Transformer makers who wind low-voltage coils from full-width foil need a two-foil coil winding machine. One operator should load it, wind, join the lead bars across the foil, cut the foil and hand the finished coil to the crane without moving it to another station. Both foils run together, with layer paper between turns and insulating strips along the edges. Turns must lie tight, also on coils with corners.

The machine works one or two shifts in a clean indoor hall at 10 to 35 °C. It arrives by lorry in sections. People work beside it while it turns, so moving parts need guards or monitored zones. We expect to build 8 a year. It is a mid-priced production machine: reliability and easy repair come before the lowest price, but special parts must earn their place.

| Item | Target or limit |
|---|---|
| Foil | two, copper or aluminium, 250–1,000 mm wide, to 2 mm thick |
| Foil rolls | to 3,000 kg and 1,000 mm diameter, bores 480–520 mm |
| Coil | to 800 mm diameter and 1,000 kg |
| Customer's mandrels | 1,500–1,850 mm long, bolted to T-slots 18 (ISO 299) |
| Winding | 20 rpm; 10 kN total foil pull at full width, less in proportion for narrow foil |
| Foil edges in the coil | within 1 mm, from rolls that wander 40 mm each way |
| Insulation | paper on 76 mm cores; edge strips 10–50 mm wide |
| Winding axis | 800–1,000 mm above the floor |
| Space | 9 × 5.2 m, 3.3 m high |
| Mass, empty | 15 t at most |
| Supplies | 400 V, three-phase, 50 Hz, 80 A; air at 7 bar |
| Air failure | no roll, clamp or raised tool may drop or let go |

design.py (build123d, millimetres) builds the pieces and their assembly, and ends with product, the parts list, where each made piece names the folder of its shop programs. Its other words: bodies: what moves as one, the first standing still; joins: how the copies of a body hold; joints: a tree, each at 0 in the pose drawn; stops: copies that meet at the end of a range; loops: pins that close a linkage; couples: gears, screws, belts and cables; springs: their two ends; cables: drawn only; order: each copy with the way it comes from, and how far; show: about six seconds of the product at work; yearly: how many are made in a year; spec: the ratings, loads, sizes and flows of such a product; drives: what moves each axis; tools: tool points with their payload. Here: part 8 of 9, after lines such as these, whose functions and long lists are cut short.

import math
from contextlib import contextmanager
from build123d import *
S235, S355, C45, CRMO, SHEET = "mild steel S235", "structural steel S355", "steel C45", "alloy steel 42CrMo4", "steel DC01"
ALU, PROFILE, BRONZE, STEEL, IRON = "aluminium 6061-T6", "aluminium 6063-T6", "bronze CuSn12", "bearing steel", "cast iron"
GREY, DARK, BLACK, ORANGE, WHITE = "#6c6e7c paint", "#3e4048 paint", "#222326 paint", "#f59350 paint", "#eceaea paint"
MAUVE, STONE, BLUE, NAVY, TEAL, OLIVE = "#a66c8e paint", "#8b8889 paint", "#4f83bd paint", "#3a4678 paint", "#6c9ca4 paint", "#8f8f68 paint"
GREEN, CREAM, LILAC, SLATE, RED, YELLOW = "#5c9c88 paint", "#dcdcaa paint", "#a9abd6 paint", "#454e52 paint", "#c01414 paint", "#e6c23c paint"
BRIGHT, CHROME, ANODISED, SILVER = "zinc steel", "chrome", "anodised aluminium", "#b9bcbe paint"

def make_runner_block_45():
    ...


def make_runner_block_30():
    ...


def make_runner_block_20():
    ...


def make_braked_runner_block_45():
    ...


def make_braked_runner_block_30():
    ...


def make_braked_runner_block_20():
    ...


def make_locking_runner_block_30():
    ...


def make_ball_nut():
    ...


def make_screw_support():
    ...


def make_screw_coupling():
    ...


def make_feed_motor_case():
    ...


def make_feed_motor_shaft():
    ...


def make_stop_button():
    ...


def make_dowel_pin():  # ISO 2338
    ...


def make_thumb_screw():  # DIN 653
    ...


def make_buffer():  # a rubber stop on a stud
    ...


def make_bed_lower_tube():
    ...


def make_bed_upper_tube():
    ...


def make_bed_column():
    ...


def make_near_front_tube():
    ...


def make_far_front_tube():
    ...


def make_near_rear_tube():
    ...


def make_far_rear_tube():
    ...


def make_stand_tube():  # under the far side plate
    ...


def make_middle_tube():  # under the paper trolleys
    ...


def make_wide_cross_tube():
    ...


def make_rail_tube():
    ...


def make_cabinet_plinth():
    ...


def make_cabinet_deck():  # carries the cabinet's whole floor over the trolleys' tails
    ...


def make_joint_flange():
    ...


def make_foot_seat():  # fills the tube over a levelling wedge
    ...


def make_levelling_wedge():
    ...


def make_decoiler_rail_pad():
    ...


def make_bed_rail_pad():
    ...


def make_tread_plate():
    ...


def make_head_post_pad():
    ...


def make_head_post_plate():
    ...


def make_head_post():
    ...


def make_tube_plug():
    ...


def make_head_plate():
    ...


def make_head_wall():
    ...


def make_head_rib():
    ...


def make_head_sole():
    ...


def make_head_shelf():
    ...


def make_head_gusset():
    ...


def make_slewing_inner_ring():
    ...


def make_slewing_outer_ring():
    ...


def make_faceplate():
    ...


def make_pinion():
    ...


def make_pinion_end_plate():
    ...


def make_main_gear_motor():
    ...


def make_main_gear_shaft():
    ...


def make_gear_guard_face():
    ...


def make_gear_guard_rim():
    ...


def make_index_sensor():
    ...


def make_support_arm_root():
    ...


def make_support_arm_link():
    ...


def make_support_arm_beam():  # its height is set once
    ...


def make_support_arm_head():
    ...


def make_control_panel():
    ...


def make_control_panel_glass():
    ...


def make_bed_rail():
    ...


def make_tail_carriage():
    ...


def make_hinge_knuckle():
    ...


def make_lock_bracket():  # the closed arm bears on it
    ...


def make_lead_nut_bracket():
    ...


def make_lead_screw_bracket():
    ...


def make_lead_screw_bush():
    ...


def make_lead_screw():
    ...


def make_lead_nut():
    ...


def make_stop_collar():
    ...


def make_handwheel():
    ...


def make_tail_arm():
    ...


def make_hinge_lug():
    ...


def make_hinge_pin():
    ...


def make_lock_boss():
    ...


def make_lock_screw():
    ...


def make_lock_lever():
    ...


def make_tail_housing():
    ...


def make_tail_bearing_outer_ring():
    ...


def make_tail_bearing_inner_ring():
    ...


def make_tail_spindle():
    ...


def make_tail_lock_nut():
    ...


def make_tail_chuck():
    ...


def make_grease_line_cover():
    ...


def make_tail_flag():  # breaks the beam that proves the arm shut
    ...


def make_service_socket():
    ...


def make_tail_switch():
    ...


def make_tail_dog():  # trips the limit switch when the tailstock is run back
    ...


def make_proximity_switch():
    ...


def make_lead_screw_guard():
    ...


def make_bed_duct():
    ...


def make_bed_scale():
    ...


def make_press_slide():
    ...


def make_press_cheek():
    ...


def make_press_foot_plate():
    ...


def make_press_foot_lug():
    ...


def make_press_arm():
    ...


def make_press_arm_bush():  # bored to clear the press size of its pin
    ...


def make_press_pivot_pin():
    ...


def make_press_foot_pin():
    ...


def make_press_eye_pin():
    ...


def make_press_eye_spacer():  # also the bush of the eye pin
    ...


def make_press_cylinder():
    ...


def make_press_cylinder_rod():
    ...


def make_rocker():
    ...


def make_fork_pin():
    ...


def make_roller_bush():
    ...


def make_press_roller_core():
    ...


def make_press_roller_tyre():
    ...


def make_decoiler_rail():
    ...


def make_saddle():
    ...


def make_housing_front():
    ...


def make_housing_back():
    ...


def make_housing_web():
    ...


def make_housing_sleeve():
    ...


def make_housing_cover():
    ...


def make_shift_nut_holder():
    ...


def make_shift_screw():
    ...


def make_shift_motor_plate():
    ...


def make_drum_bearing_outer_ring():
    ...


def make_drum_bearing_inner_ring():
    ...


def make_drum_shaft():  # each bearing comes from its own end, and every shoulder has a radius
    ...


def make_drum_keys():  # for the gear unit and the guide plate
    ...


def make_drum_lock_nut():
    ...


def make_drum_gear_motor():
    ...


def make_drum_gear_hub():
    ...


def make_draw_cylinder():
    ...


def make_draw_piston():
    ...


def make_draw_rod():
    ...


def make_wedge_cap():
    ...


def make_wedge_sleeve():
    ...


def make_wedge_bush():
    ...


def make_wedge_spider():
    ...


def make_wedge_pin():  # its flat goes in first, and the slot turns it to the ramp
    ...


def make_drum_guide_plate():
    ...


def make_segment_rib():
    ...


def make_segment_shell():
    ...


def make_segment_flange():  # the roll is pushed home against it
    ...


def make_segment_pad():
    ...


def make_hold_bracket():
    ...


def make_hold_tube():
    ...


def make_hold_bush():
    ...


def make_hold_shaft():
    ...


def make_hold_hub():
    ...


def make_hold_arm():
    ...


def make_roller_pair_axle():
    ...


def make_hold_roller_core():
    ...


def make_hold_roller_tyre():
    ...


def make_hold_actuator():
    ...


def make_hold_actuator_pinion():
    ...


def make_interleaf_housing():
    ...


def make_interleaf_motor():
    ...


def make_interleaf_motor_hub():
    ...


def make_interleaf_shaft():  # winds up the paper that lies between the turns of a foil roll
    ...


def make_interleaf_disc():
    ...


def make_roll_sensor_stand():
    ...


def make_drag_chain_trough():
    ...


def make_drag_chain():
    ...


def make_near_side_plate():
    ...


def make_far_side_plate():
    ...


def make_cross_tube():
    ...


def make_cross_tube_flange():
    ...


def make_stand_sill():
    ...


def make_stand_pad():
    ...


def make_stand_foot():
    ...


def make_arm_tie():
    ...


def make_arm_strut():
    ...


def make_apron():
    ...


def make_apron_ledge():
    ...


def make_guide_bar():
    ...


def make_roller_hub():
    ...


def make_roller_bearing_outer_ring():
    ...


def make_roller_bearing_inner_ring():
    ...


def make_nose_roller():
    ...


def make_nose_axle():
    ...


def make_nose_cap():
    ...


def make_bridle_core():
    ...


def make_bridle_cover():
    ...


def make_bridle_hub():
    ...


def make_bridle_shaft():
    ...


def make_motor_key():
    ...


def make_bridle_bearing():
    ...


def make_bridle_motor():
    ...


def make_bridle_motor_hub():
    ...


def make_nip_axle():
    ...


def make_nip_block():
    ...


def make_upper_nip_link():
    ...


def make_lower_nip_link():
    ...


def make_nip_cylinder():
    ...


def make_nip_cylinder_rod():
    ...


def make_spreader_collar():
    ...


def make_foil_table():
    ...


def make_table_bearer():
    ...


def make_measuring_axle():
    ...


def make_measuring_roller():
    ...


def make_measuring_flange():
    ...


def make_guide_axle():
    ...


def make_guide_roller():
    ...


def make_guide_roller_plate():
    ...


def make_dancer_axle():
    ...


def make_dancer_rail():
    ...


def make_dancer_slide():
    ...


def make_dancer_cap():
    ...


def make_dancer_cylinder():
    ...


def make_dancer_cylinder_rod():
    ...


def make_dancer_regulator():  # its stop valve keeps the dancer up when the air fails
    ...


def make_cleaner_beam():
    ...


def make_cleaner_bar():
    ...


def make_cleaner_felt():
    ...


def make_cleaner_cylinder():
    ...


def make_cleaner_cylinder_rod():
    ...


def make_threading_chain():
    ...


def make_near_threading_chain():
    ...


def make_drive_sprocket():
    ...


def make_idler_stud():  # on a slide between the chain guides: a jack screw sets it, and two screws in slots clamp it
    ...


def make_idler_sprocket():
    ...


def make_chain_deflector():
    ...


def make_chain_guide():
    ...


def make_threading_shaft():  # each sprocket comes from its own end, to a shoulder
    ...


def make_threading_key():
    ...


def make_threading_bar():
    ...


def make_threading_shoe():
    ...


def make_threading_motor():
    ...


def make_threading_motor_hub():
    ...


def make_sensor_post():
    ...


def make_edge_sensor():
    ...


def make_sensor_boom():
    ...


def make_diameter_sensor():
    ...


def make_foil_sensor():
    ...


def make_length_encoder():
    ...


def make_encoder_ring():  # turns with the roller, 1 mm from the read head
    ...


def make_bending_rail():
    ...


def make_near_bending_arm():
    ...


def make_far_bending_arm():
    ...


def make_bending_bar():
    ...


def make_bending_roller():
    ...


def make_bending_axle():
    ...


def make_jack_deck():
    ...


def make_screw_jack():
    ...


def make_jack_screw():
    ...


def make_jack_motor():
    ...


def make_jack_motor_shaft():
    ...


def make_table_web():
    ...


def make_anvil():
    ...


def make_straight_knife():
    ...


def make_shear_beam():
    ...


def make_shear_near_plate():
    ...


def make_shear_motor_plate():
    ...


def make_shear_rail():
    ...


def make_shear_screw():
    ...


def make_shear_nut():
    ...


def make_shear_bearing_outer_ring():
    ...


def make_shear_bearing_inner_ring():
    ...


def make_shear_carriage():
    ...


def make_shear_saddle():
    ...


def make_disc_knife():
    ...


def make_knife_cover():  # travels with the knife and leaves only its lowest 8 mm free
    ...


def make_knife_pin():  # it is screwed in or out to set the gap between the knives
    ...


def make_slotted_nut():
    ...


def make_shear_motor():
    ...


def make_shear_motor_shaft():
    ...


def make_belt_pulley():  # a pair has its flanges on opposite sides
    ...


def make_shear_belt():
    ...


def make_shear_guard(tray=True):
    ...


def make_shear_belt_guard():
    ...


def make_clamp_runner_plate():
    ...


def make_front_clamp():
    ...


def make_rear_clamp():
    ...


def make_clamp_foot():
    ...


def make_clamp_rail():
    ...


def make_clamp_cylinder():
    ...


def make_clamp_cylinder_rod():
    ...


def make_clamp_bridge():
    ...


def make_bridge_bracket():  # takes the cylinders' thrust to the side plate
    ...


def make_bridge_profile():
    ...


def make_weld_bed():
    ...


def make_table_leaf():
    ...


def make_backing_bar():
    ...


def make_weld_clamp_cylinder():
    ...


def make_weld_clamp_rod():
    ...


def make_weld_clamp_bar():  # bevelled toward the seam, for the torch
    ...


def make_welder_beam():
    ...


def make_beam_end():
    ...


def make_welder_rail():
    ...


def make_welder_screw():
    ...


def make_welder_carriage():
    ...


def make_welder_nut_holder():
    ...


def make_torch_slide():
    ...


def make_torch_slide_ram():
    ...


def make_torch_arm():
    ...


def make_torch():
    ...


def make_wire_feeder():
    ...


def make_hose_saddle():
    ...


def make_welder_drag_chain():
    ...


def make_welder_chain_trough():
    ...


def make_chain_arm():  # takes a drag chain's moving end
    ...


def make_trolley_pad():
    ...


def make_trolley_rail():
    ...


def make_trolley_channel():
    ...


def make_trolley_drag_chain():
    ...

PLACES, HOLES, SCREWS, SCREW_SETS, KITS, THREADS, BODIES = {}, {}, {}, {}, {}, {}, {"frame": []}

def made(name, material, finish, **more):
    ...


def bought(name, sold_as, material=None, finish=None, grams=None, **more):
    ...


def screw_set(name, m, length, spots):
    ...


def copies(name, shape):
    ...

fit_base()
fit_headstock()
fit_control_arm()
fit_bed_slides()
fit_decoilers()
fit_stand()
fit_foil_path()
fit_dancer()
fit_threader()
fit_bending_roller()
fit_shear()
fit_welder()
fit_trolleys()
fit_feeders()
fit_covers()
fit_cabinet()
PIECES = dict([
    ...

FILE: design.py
    made("Head post pad", S355, MAUVE),
    made("Head post plate", S355, MAUVE),
    made("Head post", S355, MAUVE),
    bought("Tube plug", "ribbed plug for a 100 mm hole", "LDPE", "#b01818 plastic", 40),
    made("Head plate", S355, GREY),
    made("Head wall", S355, DARK),
    made("Head rib", S355, DARK),
    made("Head sole", S355, DARK),
    made("Head shelf", S355, DARK),
    made("Head gusset", S355, DARK),
    bought("Slewing inner ring", "slewing ring 760 race, outside teeth m8 z111, 160 kN m; fixing screws included", CRMO, DARK, 58000),
    bought("Slewing outer ring", "slewing ring 760 race, outside teeth m8 z111, 160 kN m; fixing screws included", CRMO, DARK, 86000),
    made("Faceplate", C45, MAUVE),
    made("Pinion", CRMO, "blackened steel"),
    made("Pinion end plate", C45, "blackened steel"),
    bought("Main gear motor", "parallel-shaft helical gear motor 22 kW, 400 V, 120 rpm, 1650 N m, with spring brake and encoder; fixing screws included", IRON, SLATE, 410000),
    bought("Main gear shaft", "parallel-shaft helical gear motor 22 kW, 400 V, 120 rpm, 1650 N m, with spring brake and encoder; fixing screws included", CRMO, BRIGHT, 9000),
    made("Gear guard face", SHEET, ORANGE),
    made("Gear guard rim", SHEET, ORANGE),
    bought("Index sensor", "laser index sensor on bracket, 24 V", "aluminium", WHITE, 400),
    bought("Support arm root", "support arm system 70 with friction joints, 1700 reach, 25 kg; fixing screws included", "aluminium", "#c9ccd4 paint", 3500),
    bought("Support arm link", "support arm system 70 with friction joints, 1700 reach, 25 kg; fixing screws included", "aluminium", "#c9ccd4 paint", 4000),
    bought("Support arm beam", "support arm system 70 with friction joints, 1700 reach, 25 kg; fixing screws included", "aluminium", "#dbe4f0 paint", 7000),
    bought("Support arm head", "support arm system 70 with friction joints, 1700 reach, 25 kg; fixing screws included", "aluminium", "#dbe4f0 paint", 2000),
    bought("Control panel", "24 inch touch panel with 12 keys, 24 V 60 W, IP65", "aluminium", SILVER, 9000),
    bought("Control panel glass", "24 inch touch panel with 12 keys, 24 V 60 W, IP65", "glass", "#256088 plastic", 1300),
    bought("Bed rail", "profile rail guide, size 45; fixing screws included", STEEL, GREEN, 24400),
    made("Tail carriage", S355, DARK),
    made("Hinge knuckle", S355, GREY),
    made("Lock bracket", S355, GREY),
    made("Lead nut bracket", S355, DARK),
    made("Lead screw bracket", S355, DARK),
    bought("Lead screw bush", "oiled bronze sleeve bearing 20 x 26 x 20", "sintered bronze", "bronze", 30),
    bought("Lead screw", "trapezoidal lead screw Tr30 x 6 with flanged bronze nut, ends machined; fixing screws included", C45, BRIGHT, 6800),
    bought("Lead nut", "trapezoidal lead screw Tr30 x 6 with flanged bronze nut, ends machined; fixing screws included", "bronze", "bronze", 450),
    bought("Stop collar", "shrink collar 30 x 54 x 15", C45, "blackened steel", 180),
    bought("Handwheel", "two-spoke handwheel 210 with handle, bore 20 with flats 17", "aluminium", WHITE, 1300),
    made("Tail arm", S355, ORANGE),
    made("Hinge lug", S355, ORANGE),
    made("Hinge pin", CRMO, CHROME),
    made("Lock boss", S355, SILVER),
    made("Lock screw", C45, BRIGHT),
    bought("Lock lever", "gear lever handle 12 x 180 with ball knob 38", C45, "blackened steel", 190),
    made("Tail housing", C45, BLUE),
    bought("Tail bearing outer ring", "taper roller bearing 30216, 80 x 140 x 28, sealed", STEEL, "#e3c4e8 paint", 900),
    bought("Tail bearing inner ring", "taper roller bearing 30216, 80 x 140 x 28, sealed", STEEL, BRIGHT, 700),
    made("Tail spindle", CRMO, LILAC),
    bought("Tail lock nut", "self-locking slotted nut M80 x 2, outside 105", C45, "blackened steel", 400),
    bought("Tail chuck", "three-jaw scroll chuck 315, front mounting; fixing screws included", IRON, "#a4b0b6 paint", 52000),
    made("Grease line cover", ALU, WHITE),
    made("Tail flag", S235, "#7fa6bd paint"),
    made("Tail dog", S235, GREEN),
    bought("Service socket", "surface socket outlet 230 V 16 A, IP54; fixing screws included", "PC", WHITE, 300),
    bought("Tail switch", "roller limit switch, 24 V, stem M12", "PA6", "#4c7a46 plastic", 200),
    bought("Proximity switch", "inductive safety switch M18 x 1, 5 mm, two channels, 24 V", "brass", "nickel", 70),
    made("Lead screw guard", SHEET, NAVY),
    bought("Bed duct", "steel cable trunking 80 x 60, 2200 long; fixing screws included", SHEET, "#b4aca4 paint", 6700),
    made("Bed scale", ALU, ANODISED),
    made("Press slide", S355, ORANGE),
    made("Press cheek", S355, ORANGE),
    made("Press foot plate", S355, "#d9cdb8 paint"),
    made("Press foot lug", S355, "#d9cdb8 paint"),
    made("Press arm", S355, ORANGE),
    made("Press arm bush", BRONZE, "bronze"),
    made("Press pivot pin", C45, CHROME),
    made("Press foot pin", C45, CHROME),
    made("Press eye pin", C45, CHROME),
    made("Press eye spacer", BRONZE, "#1f3a2e paint"),
    bought("Press cylinder", "ISO air cylinder 125 x 160 with rear fork, rod eye and stop valves that pressure in either line holds open both ways, 7360 N at 6 bar", "aluminium", CREAM, 8200),
    bought("Press cylinder rod", "ISO air cylinder 125 x 160 with rear fork, rod eye and stop valves that pressure in either line holds open both ways, 7360 N at 6 bar", C45, "chrome", 4200),
    made("Rocker", S355, "#7a5a9c paint"),
    made("Fork pin", CRMO, CHROME),
    bought("Roller bush", "oiled bronze sleeve bearing 30 x 38 x 30", "sintered bronze", "bronze", 90),
    made("Press roller core", ALU, WHITE),
    made("Press roller tyre", "rubber PU", "black rubber"),
    bought("Decoiler rail", "profile rail guide, size 45; fixing screws included", STEEL, GREEN, 19600),
    made("Saddle", S355, GREY),
    made("Housing front", S355, GREY),
    made("Housing back", S355, GREY),
    made("Housing web", S355, GREY),
    made("Housing sleeve", S355, GREY),
    made("Housing cover", SHEET, DARK),
    made("Shift nut holder", S355, GREY),
    bought("Shift screw", "ball screw and nut 25 x 10; fixing screws included", STEEL, RED, 6900),
    made("Shift motor plate", S355, DARK),
    bought("Drum bearing outer ring", "sealed spherical roller bearing, 140 x 210 x 53", STEEL, BRIGHT, 4000),
    bought("Drum bearing inner ring", "sealed spherical roller bearing, 140 x 210 x 53", STEEL, BRIGHT, 2550),
    made("Drum shaft", CRMO, BRIGHT),
    bought("Drum keys", "set of 2 parallel keys DIN 6885 A, 28 x 16 x 160 and 18 x 11 x 25", C45, BRIGHT, 575),
    bought("Drum lock nut", "self-locking slotted nut M140 x 2, outside 180", C45, "blackened steel", 1560),
    bought("Drum gear motor", "shaft-mounted servo gear motor 4.4 kW, 400 V, ratio 40, 1100 N m, with brake, hollow shaft 100; fixing screws included", IRON, SLATE, 135000),
    bought("Drum gear hub", "shaft-mounted servo gear motor 4.4 kW, 400 V, ratio 40, 1100 N m, with brake, hollow shaft 100; fixing screws included", CRMO, BRIGHT, 9000),
    bought("Draw cylinder", "rotating air cylinder 200 x 125 with guided piston, check valves and rotary union, 18 kN at 6 bar; fixing screws included", "aluminium", ANODISED, 14000),
    bought("Draw piston", "rotating air cylinder 200 x 125 with guided piston, check valves and rotary union, 18 kN at 6 bar; fixing screws included", "aluminium", ANODISED, 2500),
    made("Draw rod", CRMO, "#9ed8cc paint"),
    made("Wedge cap", S355, "#9ed8cc paint"),
    made("Wedge sleeve", S355, "#5f9e94 paint"),
    bought("Wedge bush", "bronze bush 120 x 130 x 60 with graphite plugs", "bronze", "bronze", 1000),
    made("Wedge spider", S355, "#5f9e94 paint"),
    made("Wedge pin", "bronze CuAl10", "bronze"),
    made("Drum guide plate", S355, "#8c96d8 paint"),
    made("Segment rib", C45, "#4c6068 paint"),
    made("Segment shell", S355, ORANGE),
    made("Segment flange", S355, ORANGE),
    made("Segment pad", "PA6 cast", "#c2ac9c plastic"),
    made("Hold bracket", S355, "#1d7f86 paint"),
    made("Hold tube", S355, "#2a2c50 paint"),
    bought("Hold bush", "oiled bronze sleeve bearing 40 x 48 x 40", "sintered bronze", "bronze", 150),
    made("Hold shaft", CRMO, CHROME),
    bought("Hold hub", "keyless shrink hub 40 x 100", C45, "#dc9ce0 paint", 1700),
    made("Hold arm", S355, "#e8c070 paint"),
    made("Roller pair axle", C45, CHROME),
    made("Hold roller core", ALU, WHITE),
    made("Hold roller tyre", "rubber PU", "black rubber"),
    bought("Hold actuator", "pneumatic swivel actuator 80 bore, 90 degrees, 75 N m at 6 bar, hollow pinion, with angle sensor and cross-piloted check valves; fixing screws included", "aluminium", ANODISED, 6600),
    bought("Hold actuator pinion", "pneumatic swivel actuator 80 bore, 90 degrees, 75 N m at 6 bar, hollow pinion, with angle sensor and cross-piloted check valves; fixing screws included", C45, BRIGHT, 900),
    bought("Interleaf motor", "torque-controlled synchronous gear motor 1.5 kW, 400 V, ratio 7, 430 rpm, 30 N m, flange 110, hollow shaft 45; fixing screws included", "aluminium", SLATE, 11000),
    bought("Interleaf motor hub", "torque-controlled synchronous gear motor 1.5 kW, 400 V, ratio 7, 430 rpm, 30 N m, flange 110, hollow shaft 45; fixing screws included", C45, BRIGHT, 1200),
    made("Interleaf housing", S355, GREY),
    made("Interleaf shaft", C45, TEAL),
    made("Interleaf disc", ALU, DARK),
    made("Roll sensor stand", S235, SLATE),
    made("Drag chain trough", SHEET, DARK),
    bought("Drag chain", "drag chain 25 x 103 inside, R 100, 20 links for a travel of 1050; fixing screws included", "PA6-GF30", "black plastic", 1250),
    made("Near side plate", S355, GREY),
    made("Far side plate", S355, GREY),
    made("Cross tube", S355, DARK),
    made("Cross tube flange", S355, GREY),
    made("Stand sill", S355, DARK),
    made("Stand pad", S355, DARK),
    made("Stand foot", S355, LILAC),
    made("Arm tie", PROFILE, ANODISED),
    made("Arm strut", PROFILE, ANODISED),
    made("Apron", SHEET, "#6a6a52 paint"),
    made("Apron ledge", S235, GREY),
    made("Guide bar", C45, "#5e5490 paint"),
    made("Roller hub", S355, "#cfd8d0 paint"),
    bought("Roller bearing outer ring", "sealed ball bearing 50 x 80 x 16", STEEL, BRIGHT, 240),
    bought("Roller bearing inner ring", "sealed ball bearing 50 x 80 x 16", STEEL, BRIGHT, 130),
    made("Nose roller", S355, TEAL),
    made("Nose axle", C45, BRIGHT),
    made("Nose cap", S355, OLIVE),
    made("Bridle core", S355, DARK),
    made("Bridle cover", "rubber PU", "#7c3c3a plastic"),
    made("Bridle hub", S355, DARK),
    made("Bridle shaft", S355, SILVER),
    bought("Motor key", "parallel key DIN 6885 A 14 x 9 x 80", C45, BRIGHT, 76),
    bought("Bridle bearing", "four-bolt flanged ball bearing, shaft 50, housing 143, through holes for M16; fixing screws included", IRON, SLATE, 2500),
    bought("Bridle motor", "planetary servo gear motor 7.5 kW, 400 V, ratio 20, 900 N m, with brake, hollow output 50; fixing screws included", IRON, SLATE, 78000),
    bought("Bridle motor hub", "planetary servo gear motor 7.5 kW, 400 V, ratio 20, 900 N m, with brake, hollow output 50; fixing screws included", CRMO, BRIGHT, 3000),
    made("Nip axle", C45, BRIGHT),
    made("Nip block", BRONZE, "bronze"),
    made("Upper nip link", S355, BLACK),
    made("Lower nip link", S355, BLACK),
    bought("Nip cylinder", "flat air cylinder 100 x 30, side mounting, with self-aligning rod coupler and cross-piloted check valves, 4700 N at 6 bar; fixing screws included", "aluminium", CREAM, 8500),
    bought("Nip cylinder rod", "flat air cylinder 100 x 30, side mounting, with self-aligning rod coupler and cross-piloted check valves, 4700 N at 6 bar; fixing screws included", C45, "chrome", 1700),
    made("Spreader collar", ALU, "#56707c paint"),
    made("Foil table", "phenolic laminate", "#2f7032 plastic"),
    made("Table bearer", S235, "#5e5490 paint"),
    bought("Measuring axle", "web tension measuring roller 110 x 1040, axle 50, 20 kN, 24 V", C45, BRIGHT, 22000),
    bought("Measuring roller", "web tension measuring roller 110 x 1040, axle 50, 20 kN, 24 V", C45, "#b39d68 paint", 17000),
    made("Measuring flange", S355, OLIVE),
    bought("Guide axle", "idler roller 90 x 1060 on ball bearings, axle 40 with tapped ends", C45, BRIGHT, 12800),
    bought("Guide roller", "idler roller 90 x 1060 on ball bearings, axle 40 with tapped ends", C45, "#7f96a4 paint", 10000),
    made("Guide roller plate", S235, "#8fa4b4 paint"),
    bought("Dancer axle", "idler roller 90 x 1060 on ball bearings, axle 40 with tapped ends", C45, BRIGHT, 12800),
    bought("Dancer rail", "profile rail guide, size 20; fixing screws included", STEEL, "#9ed0c8 paint", 510),
    made("Dancer slide", S355, "#7c7c84 paint"),
    made("Dancer cap", S235, OLIVE),
    bought("Dancer cylinder", "short-stroke air cylinder 50 x 45, side mounting, low friction, 1180 N at 6 bar", "aluminium", CREAM, 900),
    bought("Dancer cylinder rod", "short-stroke air cylinder 50 x 45, side mounting, low friction, 1180 N at 6 bar", C45, "chrome", 450),
    bought("Dancer regulator", "precision pressure regulator G1/4, 0 to 6 bar, on a mounting stem M20 x 1.5, with a stop valve in its outlet that the air at its inlet holds open", "aluminium", "#22b090 paint", 400),
    made("Cleaner beam", PROFILE, ANODISED),
    made("Cleaner bar", ALU, ANODISED),
    made("Cleaner felt", "felt", "white felt"),
    bought("Cleaner cylinder", "short-stroke air cylinder 32 x 25 with cross-piloted check valves, 480 N at 6 bar", "aluminium", ANODISED, 350),
    bought("Cleaner cylinder rod", "short-stroke air cylinder 32 x 25 with cross-piloted check valves, 480 N at 6 bar", C45, "chrome", 150),
    bought("Threading chain", "roller chain 08B, 318 links, two outer links with pins extended to the left; one of a matched pair", C45, "#a0486c paint", 2700),
    bought("Near threading chain", "roller chain 08B, 318 links, two outer links with pins extended to the right; one of a matched pair", C45, "#a0486c paint", 2700),
    bought("Drive sprocket", "chain wheel 08B, 20 teeth, bore 30", C45, BRIGHT, 500),
    bought("Idler stud", "idler chain wheel 08B, 20 teeth, on a ball bearing, with take-up slide and jack screw; fixing screws included", C45, BRIGHT, 1400),
    bought("Idler sprocket", "idler chain wheel 08B, 20 teeth, on a ball bearing, with take-up slide and jack screw; fixing screws included", C45, "#8fa4b4 paint", 450),
    made("Chain deflector", "UHMW-PE", "#86d886 plastic"),
    made("Chain guide", "UHMW-PE", "#86d886 plastic"),
    made("Threading shaft", C45, CHROME),
    bought("Threading key", "parallel key DIN 6885 A 8 x 7 x 36", C45, BRIGHT, 15),
    made("Threading bar", CRMO, "#1a1aa8 paint"),
    made("Threading shoe", C45, "#1a1aa8 paint"),
    bought("Threading motor", "helical-worm gear motor 0.55 kW, 400 V, 45 rpm, 90 N m, hollow shaft 30, with brake and multiturn encoder; fixing screws included", IRON, "#55585c paint", 21000),
    bought("Threading motor hub", "helical-worm gear motor 0.55 kW, 400 V, 45 rpm, 90 N m, hollow shaft 30, with brake and multiturn encoder; fixing screws included", C45, BRIGHT, 1500),
    made("Sensor post", PROFILE, ANODISED),
    bought("Edge sensor", "reflex line sensor for web edges, window 180, working distance 20 to 50, 24 V, 0.1 mm", "aluminium", "#4a5a94 paint", 2500),
    made("Sensor boom", ALU, "#3c3468 paint"),
    bought("Diameter sensor", "laser distance sensor 2 m on a rod clamp, 24 V", "aluminium", BLACK, 350),
    bought("Foil sensor", "laser sensor for foil ends and roll diameter on a stem M12, 24 V", "aluminium", RED, 150),
    bought("Length encoder", "magnetic ring encoder, 24 V: read head with clamp bore 40, pole ring 144", "aluminium", WHITE, 900),
    bought("Encoder ring", "magnetic ring encoder, 24 V: read head with clamp bore 40, pole ring 144", "stainless steel 430", BRIGHT, 600),
    bought("Bending rail", "profile rail guide, size 30; fixing screws included", STEEL, "#b4dcd4 paint", 3000),
    made("Near bending arm", ALU, ORANGE),
    made("Far bending arm", ALU, ORANGE),
    made("Bending bar", S355, ORANGE),
    made("Bending roller", S355, TEAL),
    made("Bending axle", C45, BRIGHT),
    made("Jack deck", S355, ORANGE),
    bought("Screw jack", "lifting set: two worm gear jacks with lead screws Tr30 x 6, 25 kN, ratio 6, line shaft, brake gear motor 1.1 kW, 400 V, geared limit switch; fixing screws included", "aluminium", "#8f8cb0 paint", 7500),
    bought("Jack screw", "lifting set: two worm gear jacks with lead screws Tr30 x 6, 25 kN, ratio 6, line shaft, brake gear motor 1.1 kW, 400 V, geared limit switch; fixing screws included", C45, "#d4ceb4 paint", 5000),
    bought("Jack motor", "lifting set: two worm gear jacks with lead screws Tr30 x 6, 25 kN, ratio 6, line shaft, brake gear motor 1.1 kW, 400 V, geared limit switch; fixing screws included", IRON, SLATE, 32000),
    bought("Jack motor shaft", "lifting set: two worm gear jacks with lead screws Tr30 x 6, 25 kN, ratio 6, line shaft, brake gear motor 1.1 kW, 400 V, geared limit switch; fixing screws included", C45, BRIGHT, 7000),
    made("Table web", S355, SLATE),
    made("Anvil", S355, SLATE),
    made("Straight knife", "tool steel D2", "ground steel"),
    made("Shear beam", S355, DARK),
    made("Shear near plate", S355, DARK),
    made("Shear motor plate", S355, DARK),
    bought("Shear rail", "profile rail guide, size 30; fixing screws included", STEEL, GREEN, 8800),
    bought("Shear screw", "ball screw and nut 25 x 25; fixing screws included", STEEL, RED, 7500),
    bought("Shear nut", "ball screw and nut 25 x 25; fixing screws included", STEEL, BRIGHT, 600),
    bought("Shear bearing outer ring", "sealed double row angular contact ball bearing 3204, 20 x 47 x 20.6", STEEL, BRIGHT, 70),
    bought("Shear bearing inner ring", "sealed double row angular contact ball bearing 3204, 20 x 47 x 20.6", STEEL, BRIGHT, 40),
    made("Shear carriage", S355, "#4aa08c paint"),
    made("Shear saddle", S355, "#4aa08c paint"),
    made("Disc knife", "tool steel D2", "ground steel"),
    made("Knife pin", CRMO, "blackened steel"),
    bought("Slotted nut", "self-locking slotted nut M20 x 1, outside 32", C45, "blackened steel", 20),
    bought("Shear motor", "three-phase gear motor 1.1 kW, 400 V, 565 rpm, 18 N m, with brake and encoder, face flange", "aluminium", DARK, 16000),
    bought("Shear motor shaft", "three-phase gear motor 1.1 kW, 400 V, 565 rpm, 18 N m, with brake and encoder, face flange", C45, BRIGHT, 400),
    bought("Belt pulley", "toothed pulley 8M, 28 teeth, 20 wide, bored to suit a 20 f7 shaft, with one flange and set screw", "aluminium", "#8fa4b4 paint", 350),
    bought("Shear belt", "toothed belt 8M, 1064 long, 20 wide", "rubber", "black rubber", 120),
    made("Knife cover", ALU, ORANGE),
    made("Shear guard", SHEET, ORANGE),
    made("Shear belt guard", SHEET, ORANGE),
    made("Clamp runner plate", S355, DARK),
    made("Front clamp", S355, ORANGE),
    made("Rear clamp", S355, ORANGE),
    made("Clamp foot", S355, ORANGE),
    bought("Clamp rail", "profile rail guide, size 20; fixing screws included", STEEL, "#b4dcd4 paint", 1350),
    bought("Clamp cylinder", "ISO air cylinder 80 x 250 with rod fork, piloted check valves and two position switches, 3016 N at 6 bar", "aluminium", CREAM, 4200),
    bought("Clamp cylinder rod", "ISO air cylinder 80 x 250 with rod fork, piloted check valves and two position switches, 3016 N at 6 bar", C45, "chrome", 2600),
    made("Clamp bridge", S355, BLACK),
    made("Bridge bracket", S355, BLACK),
    made("Bridge profile", PROFILE, ANODISED),
    made("Weld bed", ALU, "#8a7aa8 paint"),
    made("Table leaf", "phenolic laminate", "#2f7032 plastic"),
    made("Backing bar", "copper", "copper"),
    bought("Weld clamp cylinder", "short-stroke air cylinder 63 x 25 with side flange, long rod and piloted check valve, 1870 N at 6 bar; fixing screws included", "aluminium", "#7f96a4 paint", 900),
    bought("Weld clamp rod", "short-stroke air cylinder 63 x 25 with side flange, long rod and piloted check valve, 1870 N at 6 bar; fixing screws included", C45, "chrome", 400),
    made("Weld clamp bar", "stainless steel 304", "#a0684c paint"),
    made("Welder beam", S355, BLACK),
    made("Beam end", S355, BLACK),
    bought("Welder rail", "profile rail guide, size 20; fixing screws included", STEEL, GREEN, 2750),
    bought("Welder screw", "ball screw and nut 25 x 10; fixing screws included", STEEL, BRIGHT, 4600),
    made("Welder carriage", S355, "#6f8498 paint"),
    made("Welder nut holder", S355, "#6f8498 paint"),
    bought("Torch slide", "guided air cylinder 40 x 75 with cross-piloted check valves, 750 N at 6 bar; fixing screws included", "aluminium", "#9fbcdc paint", 2700),
    bought("Torch slide ram", "guided air cylinder 40 x 75 with cross-piloted check valves, 750 N at 6 bar; fixing screws included", C45, "chrome", 1100),
    made("Torch arm", ALU, ANODISED),
    bought("Torch", "water-cooled TIG machine torch, 500 A", "brass", WHITE, 900),
    bought("Wire feeder", "cold wire feeder for TIG, 42 V, four rolls; fixing screws included", "aluminium", SLATE, 5500),
    made("Hose saddle", S235, "#c3c6ca paint"),
    bought("Welder drag chain", "drag chain 25 x 75 inside, R 180, 25 links for a travel of 1030; fixing screws included", "PA6-GF30", "black plastic", 1300),
    made("Welder chain trough", SHEET, BLACK),
    made("Chain arm", S355, "#6f8498 paint"),
    made("Trolley pad", S355, DARK),
    bought("Trolley rail", "profile rail guide, size 30; fixing screws included", STEEL, GREEN, 8550),
    made("Trolley channel", S235, WHITE),
    bought("Trolley drag chain", "drag chain 25 x 34 inside, R 100, 24 links for a travel of 1380; fixing screws included", "PA6-GF30", "black plastic", 800),
    made("Trolley chain tray", SHEET, DARK),
    made("Front trolley face", S235, STONE),
    made("Front trolley back", S235, STONE),
    made("Rear trolley face", S235, STONE),
    made("Rear trolley back", S235, STONE),
    bought("Paper shaft", "air-expanding shaft for 76 mm cores, 1260 long, one end square 30, the other with a ball bearing 47", "aluminium", ANODISED, 14000),
    bought("Paper shaft bearing", "air-expanding shaft for 76 mm cores, 1260 long, one end square 30, the other with a ball bearing 47", STEEL, BRIGHT, 110),
    made("Paper shaft driver", C45, "blackened steel"),
    made("Paper shaft cradle", S355, STONE),
    made("Paper feed roller", C45, "#d8c860 paint"),
    made("Feed roller bush", BRONZE, "bronze"),
    bought("Paper motor", "right-angle servo gear motor 1.5 kW, 400 V, ratio 20, 300 rpm, 45 N m, flange 80", "aluminium", NAVY, 6200),
    bought("Paper motor shaft", "right-angle servo gear motor 1.5 kW, 400 V, ratio 20, 300 rpm, 45 N m, flange 80", C45, BRIGHT, 300),
    bought("Paper shaft motor", "servo gear motor 1.5 kW, 400 V, ratio 20, 300 rpm, 45 N m, hollow output 20; fixing screws included", "aluminium", NAVY, 5500),
    bought("Paper shaft motor hub", "servo gear motor 1.5 kW, 400 V, ratio 20, 300 rpm, 45 N m, hollow output 20; fixing screws included", C45, BRIGHT, 300),
    bought("Front paper belt", "toothed belt 8M, 720 long, 20 wide", "rubber", "black rubber", 80),
    bought("Rear paper belt", "toothed belt 8M, 528 long, 20 wide", "rubber", "black rubber", 60),
    made("Front belt guard face", SHEET, ORANGE),
    made("Front belt guard rim", SHEET, ORANGE),
    made("Rear belt guard face", SHEET, ORANGE),
    made("Rear belt guard rim", SHEET, ORANGE),
    bought("Trolley handle", "bow handle 200 x 50, tapped M8", "aluminium", BLACK, 220),
    bought("Trolley button box", "control station with 12 push buttons and selectors, 24 V, IP65; fixing screws included", "aluminium", WHITE, 1500),
    bought("Paper roll sensor", "ultrasonic roll diameter sensor on a slotted holder, 24 V; fixing screws included", "brass", "#c4b878 paint", 350),
    made("Overhead beam", S355, DARK),
    bought("Overhead rail", "profile rail guide, size 30; fixing screws included", STEEL, GREEN, 18600),
    made("Beam bracket", S355, "#8fb0bc paint"),
    made("Beam brace", PROFILE, ANODISED),
    bought("Front lamp", "LED machine light 24 V 20 W, 900 long", "aluminium", "#b4bec4 paint", 1100),
    made("Feeder carriage", ALU, GREEN),
    made("Feeder front post", PROFILE, ANODISED),
    made("Feeder rear post", PROFILE, ANODISED),
    made("Feeder top bar", PROFILE, ANODISED),
    made("Feeder front bar", PROFILE, ANODISED),
    made("Feeder diagonal", PROFILE, ANODISED),
    bought("Feeder corner", "cube connector 40 for three profiles, for screws M8", "aluminium", BLACK, 110),
    made("Feeder foot bar", PROFILE, ANODISED),
    made("Reel shelf", "aluminium 5052-H32", "#a8a2c0 paint"),
    made("Reel pin", C45, BRIGHT),
    made("Reel hub", ALU, "#8fa0b0 paint"),
    bought("Reel brake lining", "friction ring 100 x 70 x 2, friction 0.4", "phenolic laminate", "#4a4038 plastic", 15),
    bought("Reel brake washer", "PTFE-lined thrust washer 22 x 38 x 1.5", "bronze", "bronze", 8),
    made("Reel brake spring", "spring steel", "steel"),
    bought("Strip reel", "pressboard edge strip 35 wide, reel 400 on a 90 core", "card", "#8c7c50 paint", 4000, prop=True),
    made("Turning bar", ALU, "#d8c494 paint"),
    made("Strip roller cheek", "acetal (POM)", "#222326 plastic"),
    made("Strip roller", ALU, "#b8a878 paint"),
    made("Gauge plate", "aluminium 5052-H32", "#5585a0 paint"),
    made("Strip finger", ALU, "#3a2c10 paint"),
    bought("Feeder handle", "bow handle 120 x 45, tapped M6", "aluminium", "#55535c paint", 110),
    made("Side guard face", SHEET, ORANGE),
    made("Side guard rim", SHEET, ORANGE),
    made("Hood front", SHEET, "#747878 paint"),
    made("Hood crown", SHEET, "#747878 paint"),
    made("Hood back", SHEET, "#747878 paint"),
    made("Hood end", SHEET, "#747878 paint"),
    made("Hood tab", S235, "#747878 paint"),
    bought("Front button box", "control station with 14 push buttons and selectors, 24 V, IP65; fixing screws included", "aluminium", WHITE, 3200),
    bought("Side button box", "control station with 10 push buttons and selectors, 24 V, IP65; fixing screws included", "aluminium", WHITE, 1500),
    bought("Rear button box", "upright control station with 14 push buttons and selectors, top and bottom buttons with two channels for two-hand control, 24 V, IP65; fixing screws included", "aluminium", WHITE, 3200),
    bought("Safety scanner", "safety laser scanner 270 degrees, 4 m, 24 V, with wall bracket and guard", "aluminium", YELLOW, 2600),
    bought("Scanner window", "safety laser scanner 270 degrees, 4 m, 24 V, with wall bracket and guard", "PC", "black plastic", 500),
    bought("Cabinet", "sheet steel enclosure 800 x 1200 x 500 with door, lock, door switch, mounting plate, glands, outlet filter, pedal socket and welding couplings, IP54; fixing screws included", SHEET, "#8b8a86 paint", 75000),
    bought("Cabinet door", "sheet steel enclosure 800 x 1200 x 500 with door, lock, door switch, mounting plate, glands, outlet filter, pedal socket and welding couplings, IP54; fixing screws included", SHEET, "#8b8a86 paint", 16500),
    bought("Filter fan", "filter fan 24 V 20 W, 230 m3/h, for a 177 cut-out, IP54", "ABS", "grey plastic", 800),
    bought("Isolator handle", "side-wall handle for the switch-disconnector, padlockable, 22 mm", "PA6", "#d8281c plastic", 150),
    bought("Air service unit", "air service unit G1/2: lockable valve, filter, relieving regulator 6 bar, gauge and dump valve 24 V; fixing screws included", "aluminium", ANODISED, 2600),
    bought("Valve island", "valve island with seventeen 5/2 valves in two rows and one blanked station, twin outlets 8 mm, five sensor inputs, field bus, 24 V; fixing screws included", "aluminium", "#9fbcdc paint", 4200),
    bought("Near ducts", "steel cable trunking, cut to length: 80 x 60 x 860, 80 x 60 x 360 and 40 x 40 x 390; fixing screws included", SHEET, WHITE, 4350),
    bought("Far ducts", "steel cable trunking, cut to length: 80 x 120 x 570, 120 x 60 x 1180, and 80 x 100 with a tee and riser on spacers; fixing screws included", SHEET, "#d8d8e0 paint", 19800),
    bought("Cable tray", "steel cable tray 200 x 53 on spacers, 4675 long; fixing screws included", SHEET, DARK, 16000),
    bought("Spindle inverter", "frequency inverter 22 kW, 400 V, 45 A, with safe torque off, brake chopper and its own fan; fixing screws included", "aluminium", DARK, 16000),
    bought("Servo rack", "multi-axis servo amplifier, 400 V, 10 axes on one DC link, 30 kW, with safe torque off; fixing screws included", "aluminium", DARK, 38000),
    bought("Small inverter rack", "five frequency inverters to 1.5 kW, 400 V, side by side; fixing screws included", "aluminium", DARK, 5000),
    bought("Mounting rail", "top-hat rail 35 x 7.5 to EN 60715, 700 long", SHEET, BRIGHT, 230),
    bought("Main isolator", "switch-disconnector 3 pole 100 A, 400 V, lockable", "PA6", "grey plastic", 450),
    bought("Circuit breakers", "circuit breakers 3 pole 63 A, 50 A and 16 A on one comb, and 2 pole 16 A fed apart, 10 kA", "PA6", "white plastic", 1400),
    bought("Safety contactor", "contactor 3 pole 80 A, coil 24 V, mirror contacts", "PA6", "grey plastic", 1100),
    bought("Control supply", "power supply 400 V to 24 V, 20 A", "aluminium", ANODISED, 1500),
    bought("Controller", "motion and safety controller with input and output slices, 24 V", "PC", "grey plastic", 1800),
    bought("Terminal row", "row of 50 terminals, 2.5 to 35 mm2, with earth terminals", "PA6", "grey plastic", 1100),
    *[bought(f"Shoulder screw {length}", f"shoulder screw ISO 7379, shoulder 8 x {length}, thread M6", STEEL, BRIGHT, 8 + round(0.4 * length)) for length in (45, 80, 120)],
    *[(name, {"bought": f"{standard} M{m}x{length}"}) for name, (standard, m, length) in SCREWS.items()],
    *[screw_set(name, *sizes) for name, sizes in SCREW_SETS.items()],
])


if __name__ == "__main__":
    assembly = Compound(children=[
        *copies("Runner block 45", make_runner_block_45()),  # Runner block 45
        *copies("Runner block 30", make_runner_block_30()),  # Runner block 30
        *copies("Runner block 20", make_runner_block_20()),  # Runner block 20
        *copies("Braked runner block 45", make_braked_runner_block_45()),  # Braked runner block 45
        *copies("Braked runner block 30", make_braked_runner_block_30()),  # Braked runner block 30
        *copies("Braked runner block 20", make_braked_runner_block_20()),  # Braked runner block 20
        *copies("Locking runner block 30", make_locking_runner_block_30()),  # Locking runner block 30
        *copies("Ball nut", make_ball_nut()),  # Ball nut
        *copies("Screw support", make_screw_support()),  # Screw support
        *copies("Screw coupling", make_screw_coupling()),  # Screw coupling
        *copies("Feed motor case", make_feed_motor_case()),  # Feed motor case
        *copies("Feed motor shaft", make_feed_motor_shaft()),  # Feed motor shaft
        *copies("Stop button", make_stop_button()),  # Stop button
        *copies("Dowel pin", make_dowel_pin()),  # Dowel pin
        *copies("Thumb screw", make_thumb_screw()),  # Thumb screw
        *copies("Buffer", make_buffer()),  # Buffer
        *copies("Bed lower tube", make_bed_lower_tube()),  # Bed lower tube
        *copies("Bed upper tube", make_bed_upper_tube()),  # Bed upper tube
        *copies("Bed column", make_bed_column()),  # Bed column
        *copies("Near front tube", make_near_front_tube()),  # Near front tube
        *copies("Far front tube", make_far_front_tube()),  # Far front tube
        *copies("Near rear tube", make_near_rear_tube()),  # Near rear tube
        *copies("Far rear tube", make_far_rear_tube()),  # Far rear tube
        *copies("Stand tube", make_stand_tube()),  # Stand tube
        *copies("Middle tube", make_middle_tube()),  # Middle tube
        *copies("Wide cross tube", make_wide_cross_tube()),  # Wide cross tube
        *copies("Rail tube", make_rail_tube()),  # Rail tube
        *copies("Cabinet plinth", make_cabinet_plinth()),  # Cabinet plinth
        *copies("Cabinet deck", make_cabinet_deck()),  # Cabinet deck
        *copies("Joint flange", make_joint_flange()),  # Joint flange
        *copies("Foot seat", make_foot_seat()),  # Foot seat
        *copies("Levelling wedge", make_levelling_wedge()),  # Levelling wedge
        *copies("Decoiler rail pad", make_decoiler_rail_pad()),  # Decoiler rail pad
        *copies("Bed rail pad", make_bed_rail_pad()),  # Bed rail pad
        *copies("Tread plate", make_tread_plate()),  # Tread plate
        *copies("Head post pad", make_head_post_pad()),  # Head post pad
        *copies("Head post plate", make_head_post_plate()),  # Head post plate
        *copies("Head post", make_head_post()),  # Head post
        *copies("Tube plug", make_tube_plug()),  # Tube plug
        *copies("Head plate", make_head_plate()),  # Head plate
        *copies("Head wall", make_head_wall()),  # Head wall
        *copies("Head rib", make_head_rib()),  # Head rib
        *copies("Head sole", make_head_sole()),  # Head sole
        *copies("Head shelf", make_head_shelf()),  # Head shelf
        *copies("Head gusset", make_head_gusset()),  # Head gusset
        *copies("Slewing inner ring", make_slewing_inner_ring()),  # Slewing inner ring
        *copies("Slewing outer ring", make_slewing_outer_ring()),  # Slewing outer ring
        *copies("Faceplate", make_faceplate()),  # Faceplate
        *copies("Pinion", make_pinion()),  # Pinion
        *copies("Pinion end plate", make_pinion_end_plate()),  # Pinion end plate
        *copies("Main gear motor", make_main_gear_motor()),  # Main gear motor
        *copies("Main gear shaft", make_main_gear_shaft()),  # Main gear shaft
        *copies("Gear guard face", make_gear_guard_face()),  # Gear guard face
        *copies("Gear guard rim", make_gear_guard_rim()),  # Gear guard rim
        *copies("Index sensor", make_index_sensor()),  # Index sensor
        *copies("Support arm root", make_support_arm_root()),  # Support arm root
        *copies("Support arm link", make_support_arm_link()),  # Support arm link
        *copies("Support arm beam", make_support_arm_beam()),  # Support arm beam
        *copies("Support arm head", make_support_arm_head()),  # Support arm head
        *copies("Control panel", make_control_panel()),  # Control panel
        *copies("Control panel glass", make_control_panel_glass()),  # Control panel glass
        *copies("Bed rail", make_bed_rail()),  # Bed rail
        *copies("Tail carriage", make_tail_carriage()),  # Tail carriage
        *copies("Hinge knuckle", make_hinge_knuckle()),  # Hinge knuckle
        *copies("Lock bracket", make_lock_bracket()),  # Lock bracket
        *copies("Lead nut bracket", make_lead_nut_bracket()),  # Lead nut bracket
        *copies("Lead screw bracket", make_lead_screw_bracket()),  # Lead screw bracket
        *copies("Lead screw bush", make_lead_screw_bush()),  # Lead screw bush
        *copies("Lead screw", make_lead_screw()),  # Lead screw
        *copies("Lead nut", make_lead_nut()),  # Lead nut
        *copies("Stop collar", make_stop_collar()),  # Stop collar
        *copies("Handwheel", make_handwheel()),  # Handwheel
        *copies("Tail arm", make_tail_arm()),  # Tail arm
        *copies("Hinge lug", make_hinge_lug()),  # Hinge lug
        *copies("Hinge pin", make_hinge_pin()),  # Hinge pin
        *copies("Lock boss", make_lock_boss()),  # Lock boss
        *copies("Lock screw", make_lock_screw()),  # Lock screw
        *copies("Lock lever", make_lock_lever()),  # Lock lever
        *copies("Tail housing", make_tail_housing()),  # Tail housing
        *copies("Tail bearing outer ring", make_tail_bearing_outer_ring()),  # Tail bearing outer ring
        *copies("Tail bearing inner ring", make_tail_bearing_inner_ring()),  # Tail bearing inner ring
        *copies("Tail spindle", make_tail_spindle()),  # Tail spindle
        *copies("Tail lock nut", make_tail_lock_nut()),  # Tail lock nut
        *copies("Tail chuck", make_tail_chuck()),  # Tail chuck
        *copies("Grease line cover", make_grease_line_cover()),  # Grease line cover
        *copies("Tail flag", make_tail_flag()),  # Tail flag
        *copies("Tail dog", make_tail_dog()),  # Tail dog
        *copies("Service socket", make_service_socket()),  # Service socket
        *copies("Tail switch", make_tail_switch()),  # Tail switch
        *copies("Proximity switch", make_proximity_switch()),  # Proximity switch
        *copies("Lead screw guard", make_lead_screw_guard()),  # Lead screw guard
        *copies("Bed duct", make_bed_duct()),  # Bed duct
        *copies("Bed scale", make_bed_scale()),  # Bed scale
        *copies("Press slide", make_press_slide()),  # Press slide
        *copies("Press cheek", make_press_cheek()),  # Press cheek
        *copies("Press foot plate", make_press_foot_plate()),  # Press foot plate
        *copies("Press foot lug", make_press_foot_lug()),  # Press foot lug
        *copies("Press arm", make_press_arm()),  # Press arm
        *copies("Press arm bush", make_press_arm_bush()),  # Press arm bush
        *copies("Press pivot pin", make_press_pivot_pin()),  # Press pivot pin
        *copies("Press foot pin", make_press_foot_pin()),  # Press foot pin
        *copies("Press eye pin", make_press_eye_pin()),  # Press eye pin
        *copies("Press eye spacer", make_press_eye_spacer()),  # Press eye spacer
        *copies("Press cylinder", make_press_cylinder()),  # Press cylinder
        *copies("Press cylinder rod", make_press_cylinder_rod()),  # Press cylinder rod
        *copies("Rocker", make_rocker()),  # Rocker
        *copies("Fork pin", make_fork_pin()),  # Fork pin
        *copies("Roller bush", make_roller_bush()),  # Roller bush
        *copies("Press roller core", make_press_roller_core()),  # Press roller core
        *copies("Press roller tyre", make_press_roller_tyre()),  # Press roller tyre
        *copies("Decoiler rail", make_decoiler_rail()),  # Decoiler rail
        *copies("Saddle", make_saddle()),  # Saddle
        *copies("Housing front", make_housing_front()),  # Housing front
        *copies("Housing back", make_housing_back()),  # Housing back
        *copies("Housing web", make_housing_web()),  # Housing web
        *copies("Housing sleeve", make_housing_sleeve()),  # Housing sleeve
        *copies("Housing cover", make_housing_cover()),  # Housing cover
        *copies("Shift nut holder", make_shift_nut_holder()),  # Shift nut holder
        *copies("Shift screw", make_shift_screw()),  # Shift screw
        *copies("Shift motor plate", make_shift_motor_plate()),  # Shift motor plate
        *copies("Drum bearing outer ring", make_drum_bearing_outer_ring()),  # Drum bearing outer ring
        *copies("Drum bearing inner ring", make_drum_bearing_inner_ring()),  # Drum bearing inner ring
        *copies("Drum shaft", make_drum_shaft()),  # Drum shaft
        *copies("Drum keys", make_drum_keys()),  # Drum keys
        *copies("Drum lock nut", make_drum_lock_nut()),  # Drum lock nut
        *copies("Drum gear motor", make_drum_gear_motor()),  # Drum gear motor
        *copies("Drum gear hub", make_drum_gear_hub()),  # Drum gear hub
        *copies("Draw cylinder", make_draw_cylinder()),  # Draw cylinder
        *copies("Draw piston", make_draw_piston()),  # Draw piston
        *copies("Draw rod", make_draw_rod()),  # Draw rod
        *copies("Wedge cap", make_wedge_cap()),  # Wedge cap
        *copies("Wedge sleeve", make_wedge_sleeve()),  # Wedge sleeve
        *copies("Wedge bush", make_wedge_bush()),  # Wedge bush
        *copies("Wedge spider", make_wedge_spider()),  # Wedge spider
        *copies("Wedge pin", make_wedge_pin()),  # Wedge pin
        *copies("Drum guide plate", make_drum_guide_plate()),  # Drum guide plate
        *copies("Segment rib", make_segment_rib()),  # Segment rib
        *copies("Segment shell", make_segment_shell()),  # Segment shell
        *copies("Segment flange", make_segment_flange()),  # Segment flange
        *copies("Segment pad", make_segment_pad()),  # Segment pad
        *copies("Hold bracket", make_hold_bracket()),  # Hold bracket
        *copies("Hold tube", make_hold_tube()),  # Hold tube
        *copies("Hold bush", make_hold_bush()),  # Hold bush
        *copies("Hold shaft", make_hold_shaft()),  # Hold shaft
        *copies("Hold hub", make_hold_hub()),  # Hold hub
        *copies("Hold arm", make_hold_arm()),  # Hold arm
        *copies("Roller pair axle", make_roller_pair_axle()),  # Roller pair axle
        *copies("Hold roller core", make_hold_roller_core()),  # Hold roller core
        *copies("Hold roller tyre", make_hold_roller_tyre()),  # Hold roller tyre
        *copies("Hold actuator", make_hold_actuator()),  # Hold actuator
        *copies("Hold actuator pinion", make_hold_actuator_pinion()),  # Hold actuator pinion
        *copies("Interleaf motor", make_interleaf_motor()),  # Interleaf motor
        *copies("Interleaf motor hub", make_interleaf_motor_hub()),  # Interleaf motor hub
        *copies("Interleaf housing", make_interleaf_housing()),  # Interleaf housing
        *copies("Interleaf shaft", make_interleaf_shaft()),  # Interleaf shaft
        *copies("Interleaf disc", make_interleaf_disc()),  # Interleaf disc
        *copies("Roll sensor stand", make_roll_sensor_stand()),  # Roll sensor stand
        *copies("Drag chain trough", make_drag_chain_trough()),  # Drag chain trough

        *copies("Drag chain", make_drag_chain()),  # Drag chain
        *copies("Near side plate", make_near_side_plate()),  # Near side plate
        *copies("Far side plate", make_far_side_plate()),  # Far side plate
        *copies("Cross tube", make_cross_tube()),  # Cross tube
        *copies("Cross tube flange", make_cross_tube_flange()),  # Cross tube flange
        *copies("Stand sill", make_stand_sill()),  # Stand sill
        *copies("Stand pad", make_stand_pad()),  # Stand pad
        *copies("Stand foot", make_stand_foot()),  # Stand foot
        *copies("Arm tie", make_arm_tie()),  # Arm tie
        *copies("Arm strut", make_arm_strut()),  # Arm strut
        *copies("Apron", make_apron()),  # Apron
        *copies("Apron ledge", make_apron_ledge()),  # Apron ledge
        *copies("Guide bar", make_guide_bar()),  # Guide bar
        *copies("Roller hub", make_roller_hub()),  # Roller hub
        *copies("Roller bearing outer ring", make_roller_bearing_outer_ring()),  # Roller bearing outer ring
        *copies("Roller bearing inner ring", make_roller_bearing_inner_ring()),  # Roller bearing inner ring
        *copies("Nose roller", make_nose_roller()),  # Nose roller
        *copies("Nose axle", make_nose_axle()),  # Nose axle
        *copies("Nose cap", make_nose_cap()),  # Nose cap
        *copies("Bridle core", make_bridle_core()),  # Bridle core
        *copies("Bridle cover", make_bridle_cover()),  # Bridle cover
        *copies("Bridle hub", make_bridle_hub()),  # Bridle hub
        *copies("Bridle shaft", make_bridle_shaft()),  # Bridle shaft
        *copies("Motor key", make_motor_key()),  # Motor key
        *copies("Bridle bearing", make_bridle_bearing()),  # Bridle bearing
        *copies("Bridle motor", make_bridle_motor()),  # Bridle motor
        *copies("Bridle motor hub", make_bridle_motor_hub()),  # Bridle motor hub
        *copies("Nip axle", make_nip_axle()),  # Nip axle
        *copies("Nip block", make_nip_block()),  # Nip block
        *copies("Upper nip link", make_upper_nip_link()),  # Upper nip link
        *copies("Lower nip link", make_lower_nip_link()),  # Lower nip link
        *copies("Nip cylinder", make_nip_cylinder()),  # Nip cylinder
        *copies("Nip cylinder rod", make_nip_cylinder_rod()),  # Nip cylinder rod
        *copies("Spreader collar", make_spreader_collar()),  # Spreader collar
        *copies("Foil table", make_foil_table()),  # Foil table
        *copies("Table bearer", make_table_bearer()),  # Table bearer
        *copies("Measuring axle", make_measuring_axle()),  # Measuring axle
        *copies("Measuring roller", make_measuring_roller()),  # Measuring roller
        *copies("Measuring flange", make_measuring_flange()),  # Measuring flange
        *copies("Guide axle", make_guide_axle()),  # Guide axle
        *copies("Guide roller", make_guide_roller()),  # Guide roller
        *copies("Guide roller plate", make_guide_roller_plate()),  # Guide roller plate
        *copies("Dancer axle", make_dancer_axle()),  # Dancer axle
        *copies("Dancer rail", make_dancer_rail()),  # Dancer rail
        *copies("Dancer slide", make_dancer_slide()),  # Dancer slide
        *copies("Dancer cap", make_dancer_cap()),  # Dancer cap
        *copies("Dancer cylinder", make_dancer_cylinder()),  # Dancer cylinder
        *copies("Dancer cylinder rod", make_dancer_cylinder_rod()),  # Dancer cylinder rod
        *copies("Dancer regulator", make_dancer_regulator()),  # Dancer regulator
        *copies("Cleaner beam", make_cleaner_beam()),  # Cleaner beam
        *copies("Cleaner bar", make_cleaner_bar()),  # Cleaner bar
        *copies("Cleaner felt", make_cleaner_felt()),  # Cleaner felt
        *copies("Cleaner cylinder", make_cleaner_cylinder()),  # Cleaner cylinder
        *copies("Cleaner cylinder rod", make_cleaner_cylinder_rod()),  # Cleaner cylinder rod
        *copies("Threading chain", make_threading_chain()),  # Threading chain
        *copies("Near threading chain", make_near_threading_chain()),  # Near threading chain
        *copies("Drive sprocket", make_drive_sprocket()),  # Drive sprocket
        *copies("Idler stud", make_idler_stud()),  # Idler stud
        *copies("Idler sprocket", make_idler_sprocket()),  # Idler sprocket
        *copies("Chain deflector", make_chain_deflector()),  # Chain deflector
        *copies("Chain guide", make_chain_guide()),  # Chain guide
        *copies("Threading shaft", make_threading_shaft()),  # Threading shaft
        *copies("Threading key", make_threading_key()),  # Threading key
        *copies("Threading bar", make_threading_bar()),  # Threading bar
        *copies("Threading shoe", make_threading_shoe()),  # Threading shoe
        *copies("Threading motor", make_threading_motor()),  # Threading motor
        *copies("Threading motor hub", make_threading_motor_hub()),  # Threading motor hub
        *copies("Sensor post", make_sensor_post()),  # Sensor post
        *copies("Edge sensor", make_edge_sensor()),  # Edge sensor
        *copies("Sensor boom", make_sensor_boom()),  # Sensor boom
        *copies("Diameter sensor", make_diameter_sensor()),  # Diameter sensor
        *copies("Foil sensor", make_foil_sensor()),  # Foil sensor
        *copies("Length encoder", make_length_encoder()),  # Length encoder
        *copies("Encoder ring", make_encoder_ring()),  # Encoder ring
        *copies("Bending rail", make_bending_rail()),  # Bending rail
        *copies("Near bending arm", make_near_bending_arm()),  # Near bending arm
        *copies("Far bending arm", make_far_bending_arm()),  # Far bending arm
        *copies("Bending bar", make_bending_bar()),  # Bending bar
        *copies("Bending roller", make_bending_roller()),  # Bending roller
        *copies("Bending axle", make_bending_axle()),  # Bending axle
        *copies("Jack deck", make_jack_deck()),  # Jack deck
        *copies("Screw jack", make_screw_jack()),  # Screw jack
        *copies("Jack screw", make_jack_screw()),  # Jack screw
        *copies("Jack motor", make_jack_motor()),  # Jack motor
        *copies("Jack motor shaft", make_jack_motor_shaft()),  # Jack motor shaft
        *copies("Table web", make_table_web()),  # Table web
        *copies("Anvil", make_anvil()),  # Anvil
        *copies("Straight knife", make_straight_knife()),  # Straight knife
        *copies("Shear beam", make_shear_beam()),  # Shear beam
        *copies("Shear near plate", make_shear_near_plate()),  # Shear near plate
        *copies("Shear motor plate", make_shear_motor_plate()),  # Shear motor plate
        *copies("Shear rail", make_shear_rail()),  # Shear rail
        *copies("Shear screw", make_shear_screw()),  # Shear screw
        *copies("Shear nut", make_shear_nut()),  # Shear nut
        *copies("Shear bearing outer ring", make_shear_bearing_outer_ring()),  # Shear bearing outer ring
        *copies("Shear bearing inner ring", make_shear_bearing_inner_ring()),  # Shear bearing inner ring
        *copies("Shear carriage", make_shear_carriage()),  # Shear carriage
        *copies("Shear saddle", make_shear_saddle()),  # Shear saddle
        *copies("Disc knife", make_disc_knife()),  # Disc knife
        *copies("Knife pin", make_knife_pin()),  # Knife pin
        *copies("Slotted nut", make_slotted_nut()),  # Slotted nut
        *copies("Shear motor", make_shear_motor()),  # Shear motor
        *copies("Shear motor shaft", make_shear_motor_shaft()),  # Shear motor shaft
        *copies("Belt pulley", make_belt_pulley()),  # Belt pulley
        *copies("Shear belt", make_shear_belt()),  # Shear belt
        *copies("Knife cover", make_knife_cover()),  # Knife cover
        *copies("Shear guard", make_shear_guard()),  # Shear guard
        *copies("Shear belt guard", make_shear_belt_guard()),  # Shear belt guard
        *copies("Clamp runner plate", make_clamp_runner_plate()),  # Clamp runner plate
        *copies("Front clamp", make_front_clamp()),  # Front clamp
        *copies("Rear clamp", make_rear_clamp()),  # Rear clamp
        *copies("Clamp foot", make_clamp_foot()),  # Clamp foot
        *copies("Clamp rail", make_clamp_rail()),  # Clamp rail
        *copies("Clamp cylinder", make_clamp_cylinder()),  # Clamp cylinder
        *copies("Clamp cylinder rod", make_clamp_cylinder_rod()),  # Clamp cylinder rod
        *copies("Clamp bridge", make_clamp_bridge()),  # Clamp bridge
        *copies("Bridge bracket", make_bridge_bracket()),  # Bridge bracket
        *copies("Bridge profile", make_bridge_profile()),  # Bridge profile
        *copies("Weld bed", make_weld_bed()),  # Weld bed
        *copies("Table leaf", make_table_leaf()),  # Table leaf
        *copies("Backing bar", make_backing_bar()),  # Backing bar
        *copies("Weld clamp cylinder", make_weld_clamp_cylinder()),  # Weld clamp cylinder
        *copies("Weld clamp rod", make_weld_clamp_rod()),  # Weld clamp rod
        *copies("Weld clamp bar", make_weld_clamp_bar()),  # Weld clamp bar
        *copies("Welder beam", make_welder_beam()),  # Welder beam
        *copies("Beam end", make_beam_end()),  # Beam end
        *copies("Welder rail", make_welder_rail()),  # Welder rail
        *copies("Welder screw", make_welder_screw()),  # Welder screw
        *copies("Welder carriage", make_welder_carriage()),  # Welder carriage
        *copies("Welder nut holder", make_welder_nut_holder()),  # Welder nut holder
        *copies("Torch slide", make_torch_slide()),  # Torch slide
        *copies("Torch slide ram", make_torch_slide_ram()),  # Torch slide ram
        *copies("Torch arm", make_torch_arm()),  # Torch arm
        *copies("Torch", make_torch()),  # Torch
        *copies("Wire feeder", make_wire_feeder()),  # Wire feeder
        *copies("Hose saddle", make_hose_saddle()),  # Hose saddle
        *copies("Welder drag chain", make_welder_drag_chain()),  # Welder drag chain
        *copies("Welder chain trough", make_welder_chain_trough()),  # Welder chain trough
        *copies("Chain arm", make_chain_arm()),  # Chain arm
        *copies("Trolley pad", make_trolley_pad()),  # Trolley pad
        *copies("Trolley rail", make_trolley_rail()),  # Trolley rail
        *copies("Trolley channel", make_trolley_channel()),  # Trolley channel
        *copies("Trolley drag chain", make_trolley_drag_chain()),  # Trolley drag chain
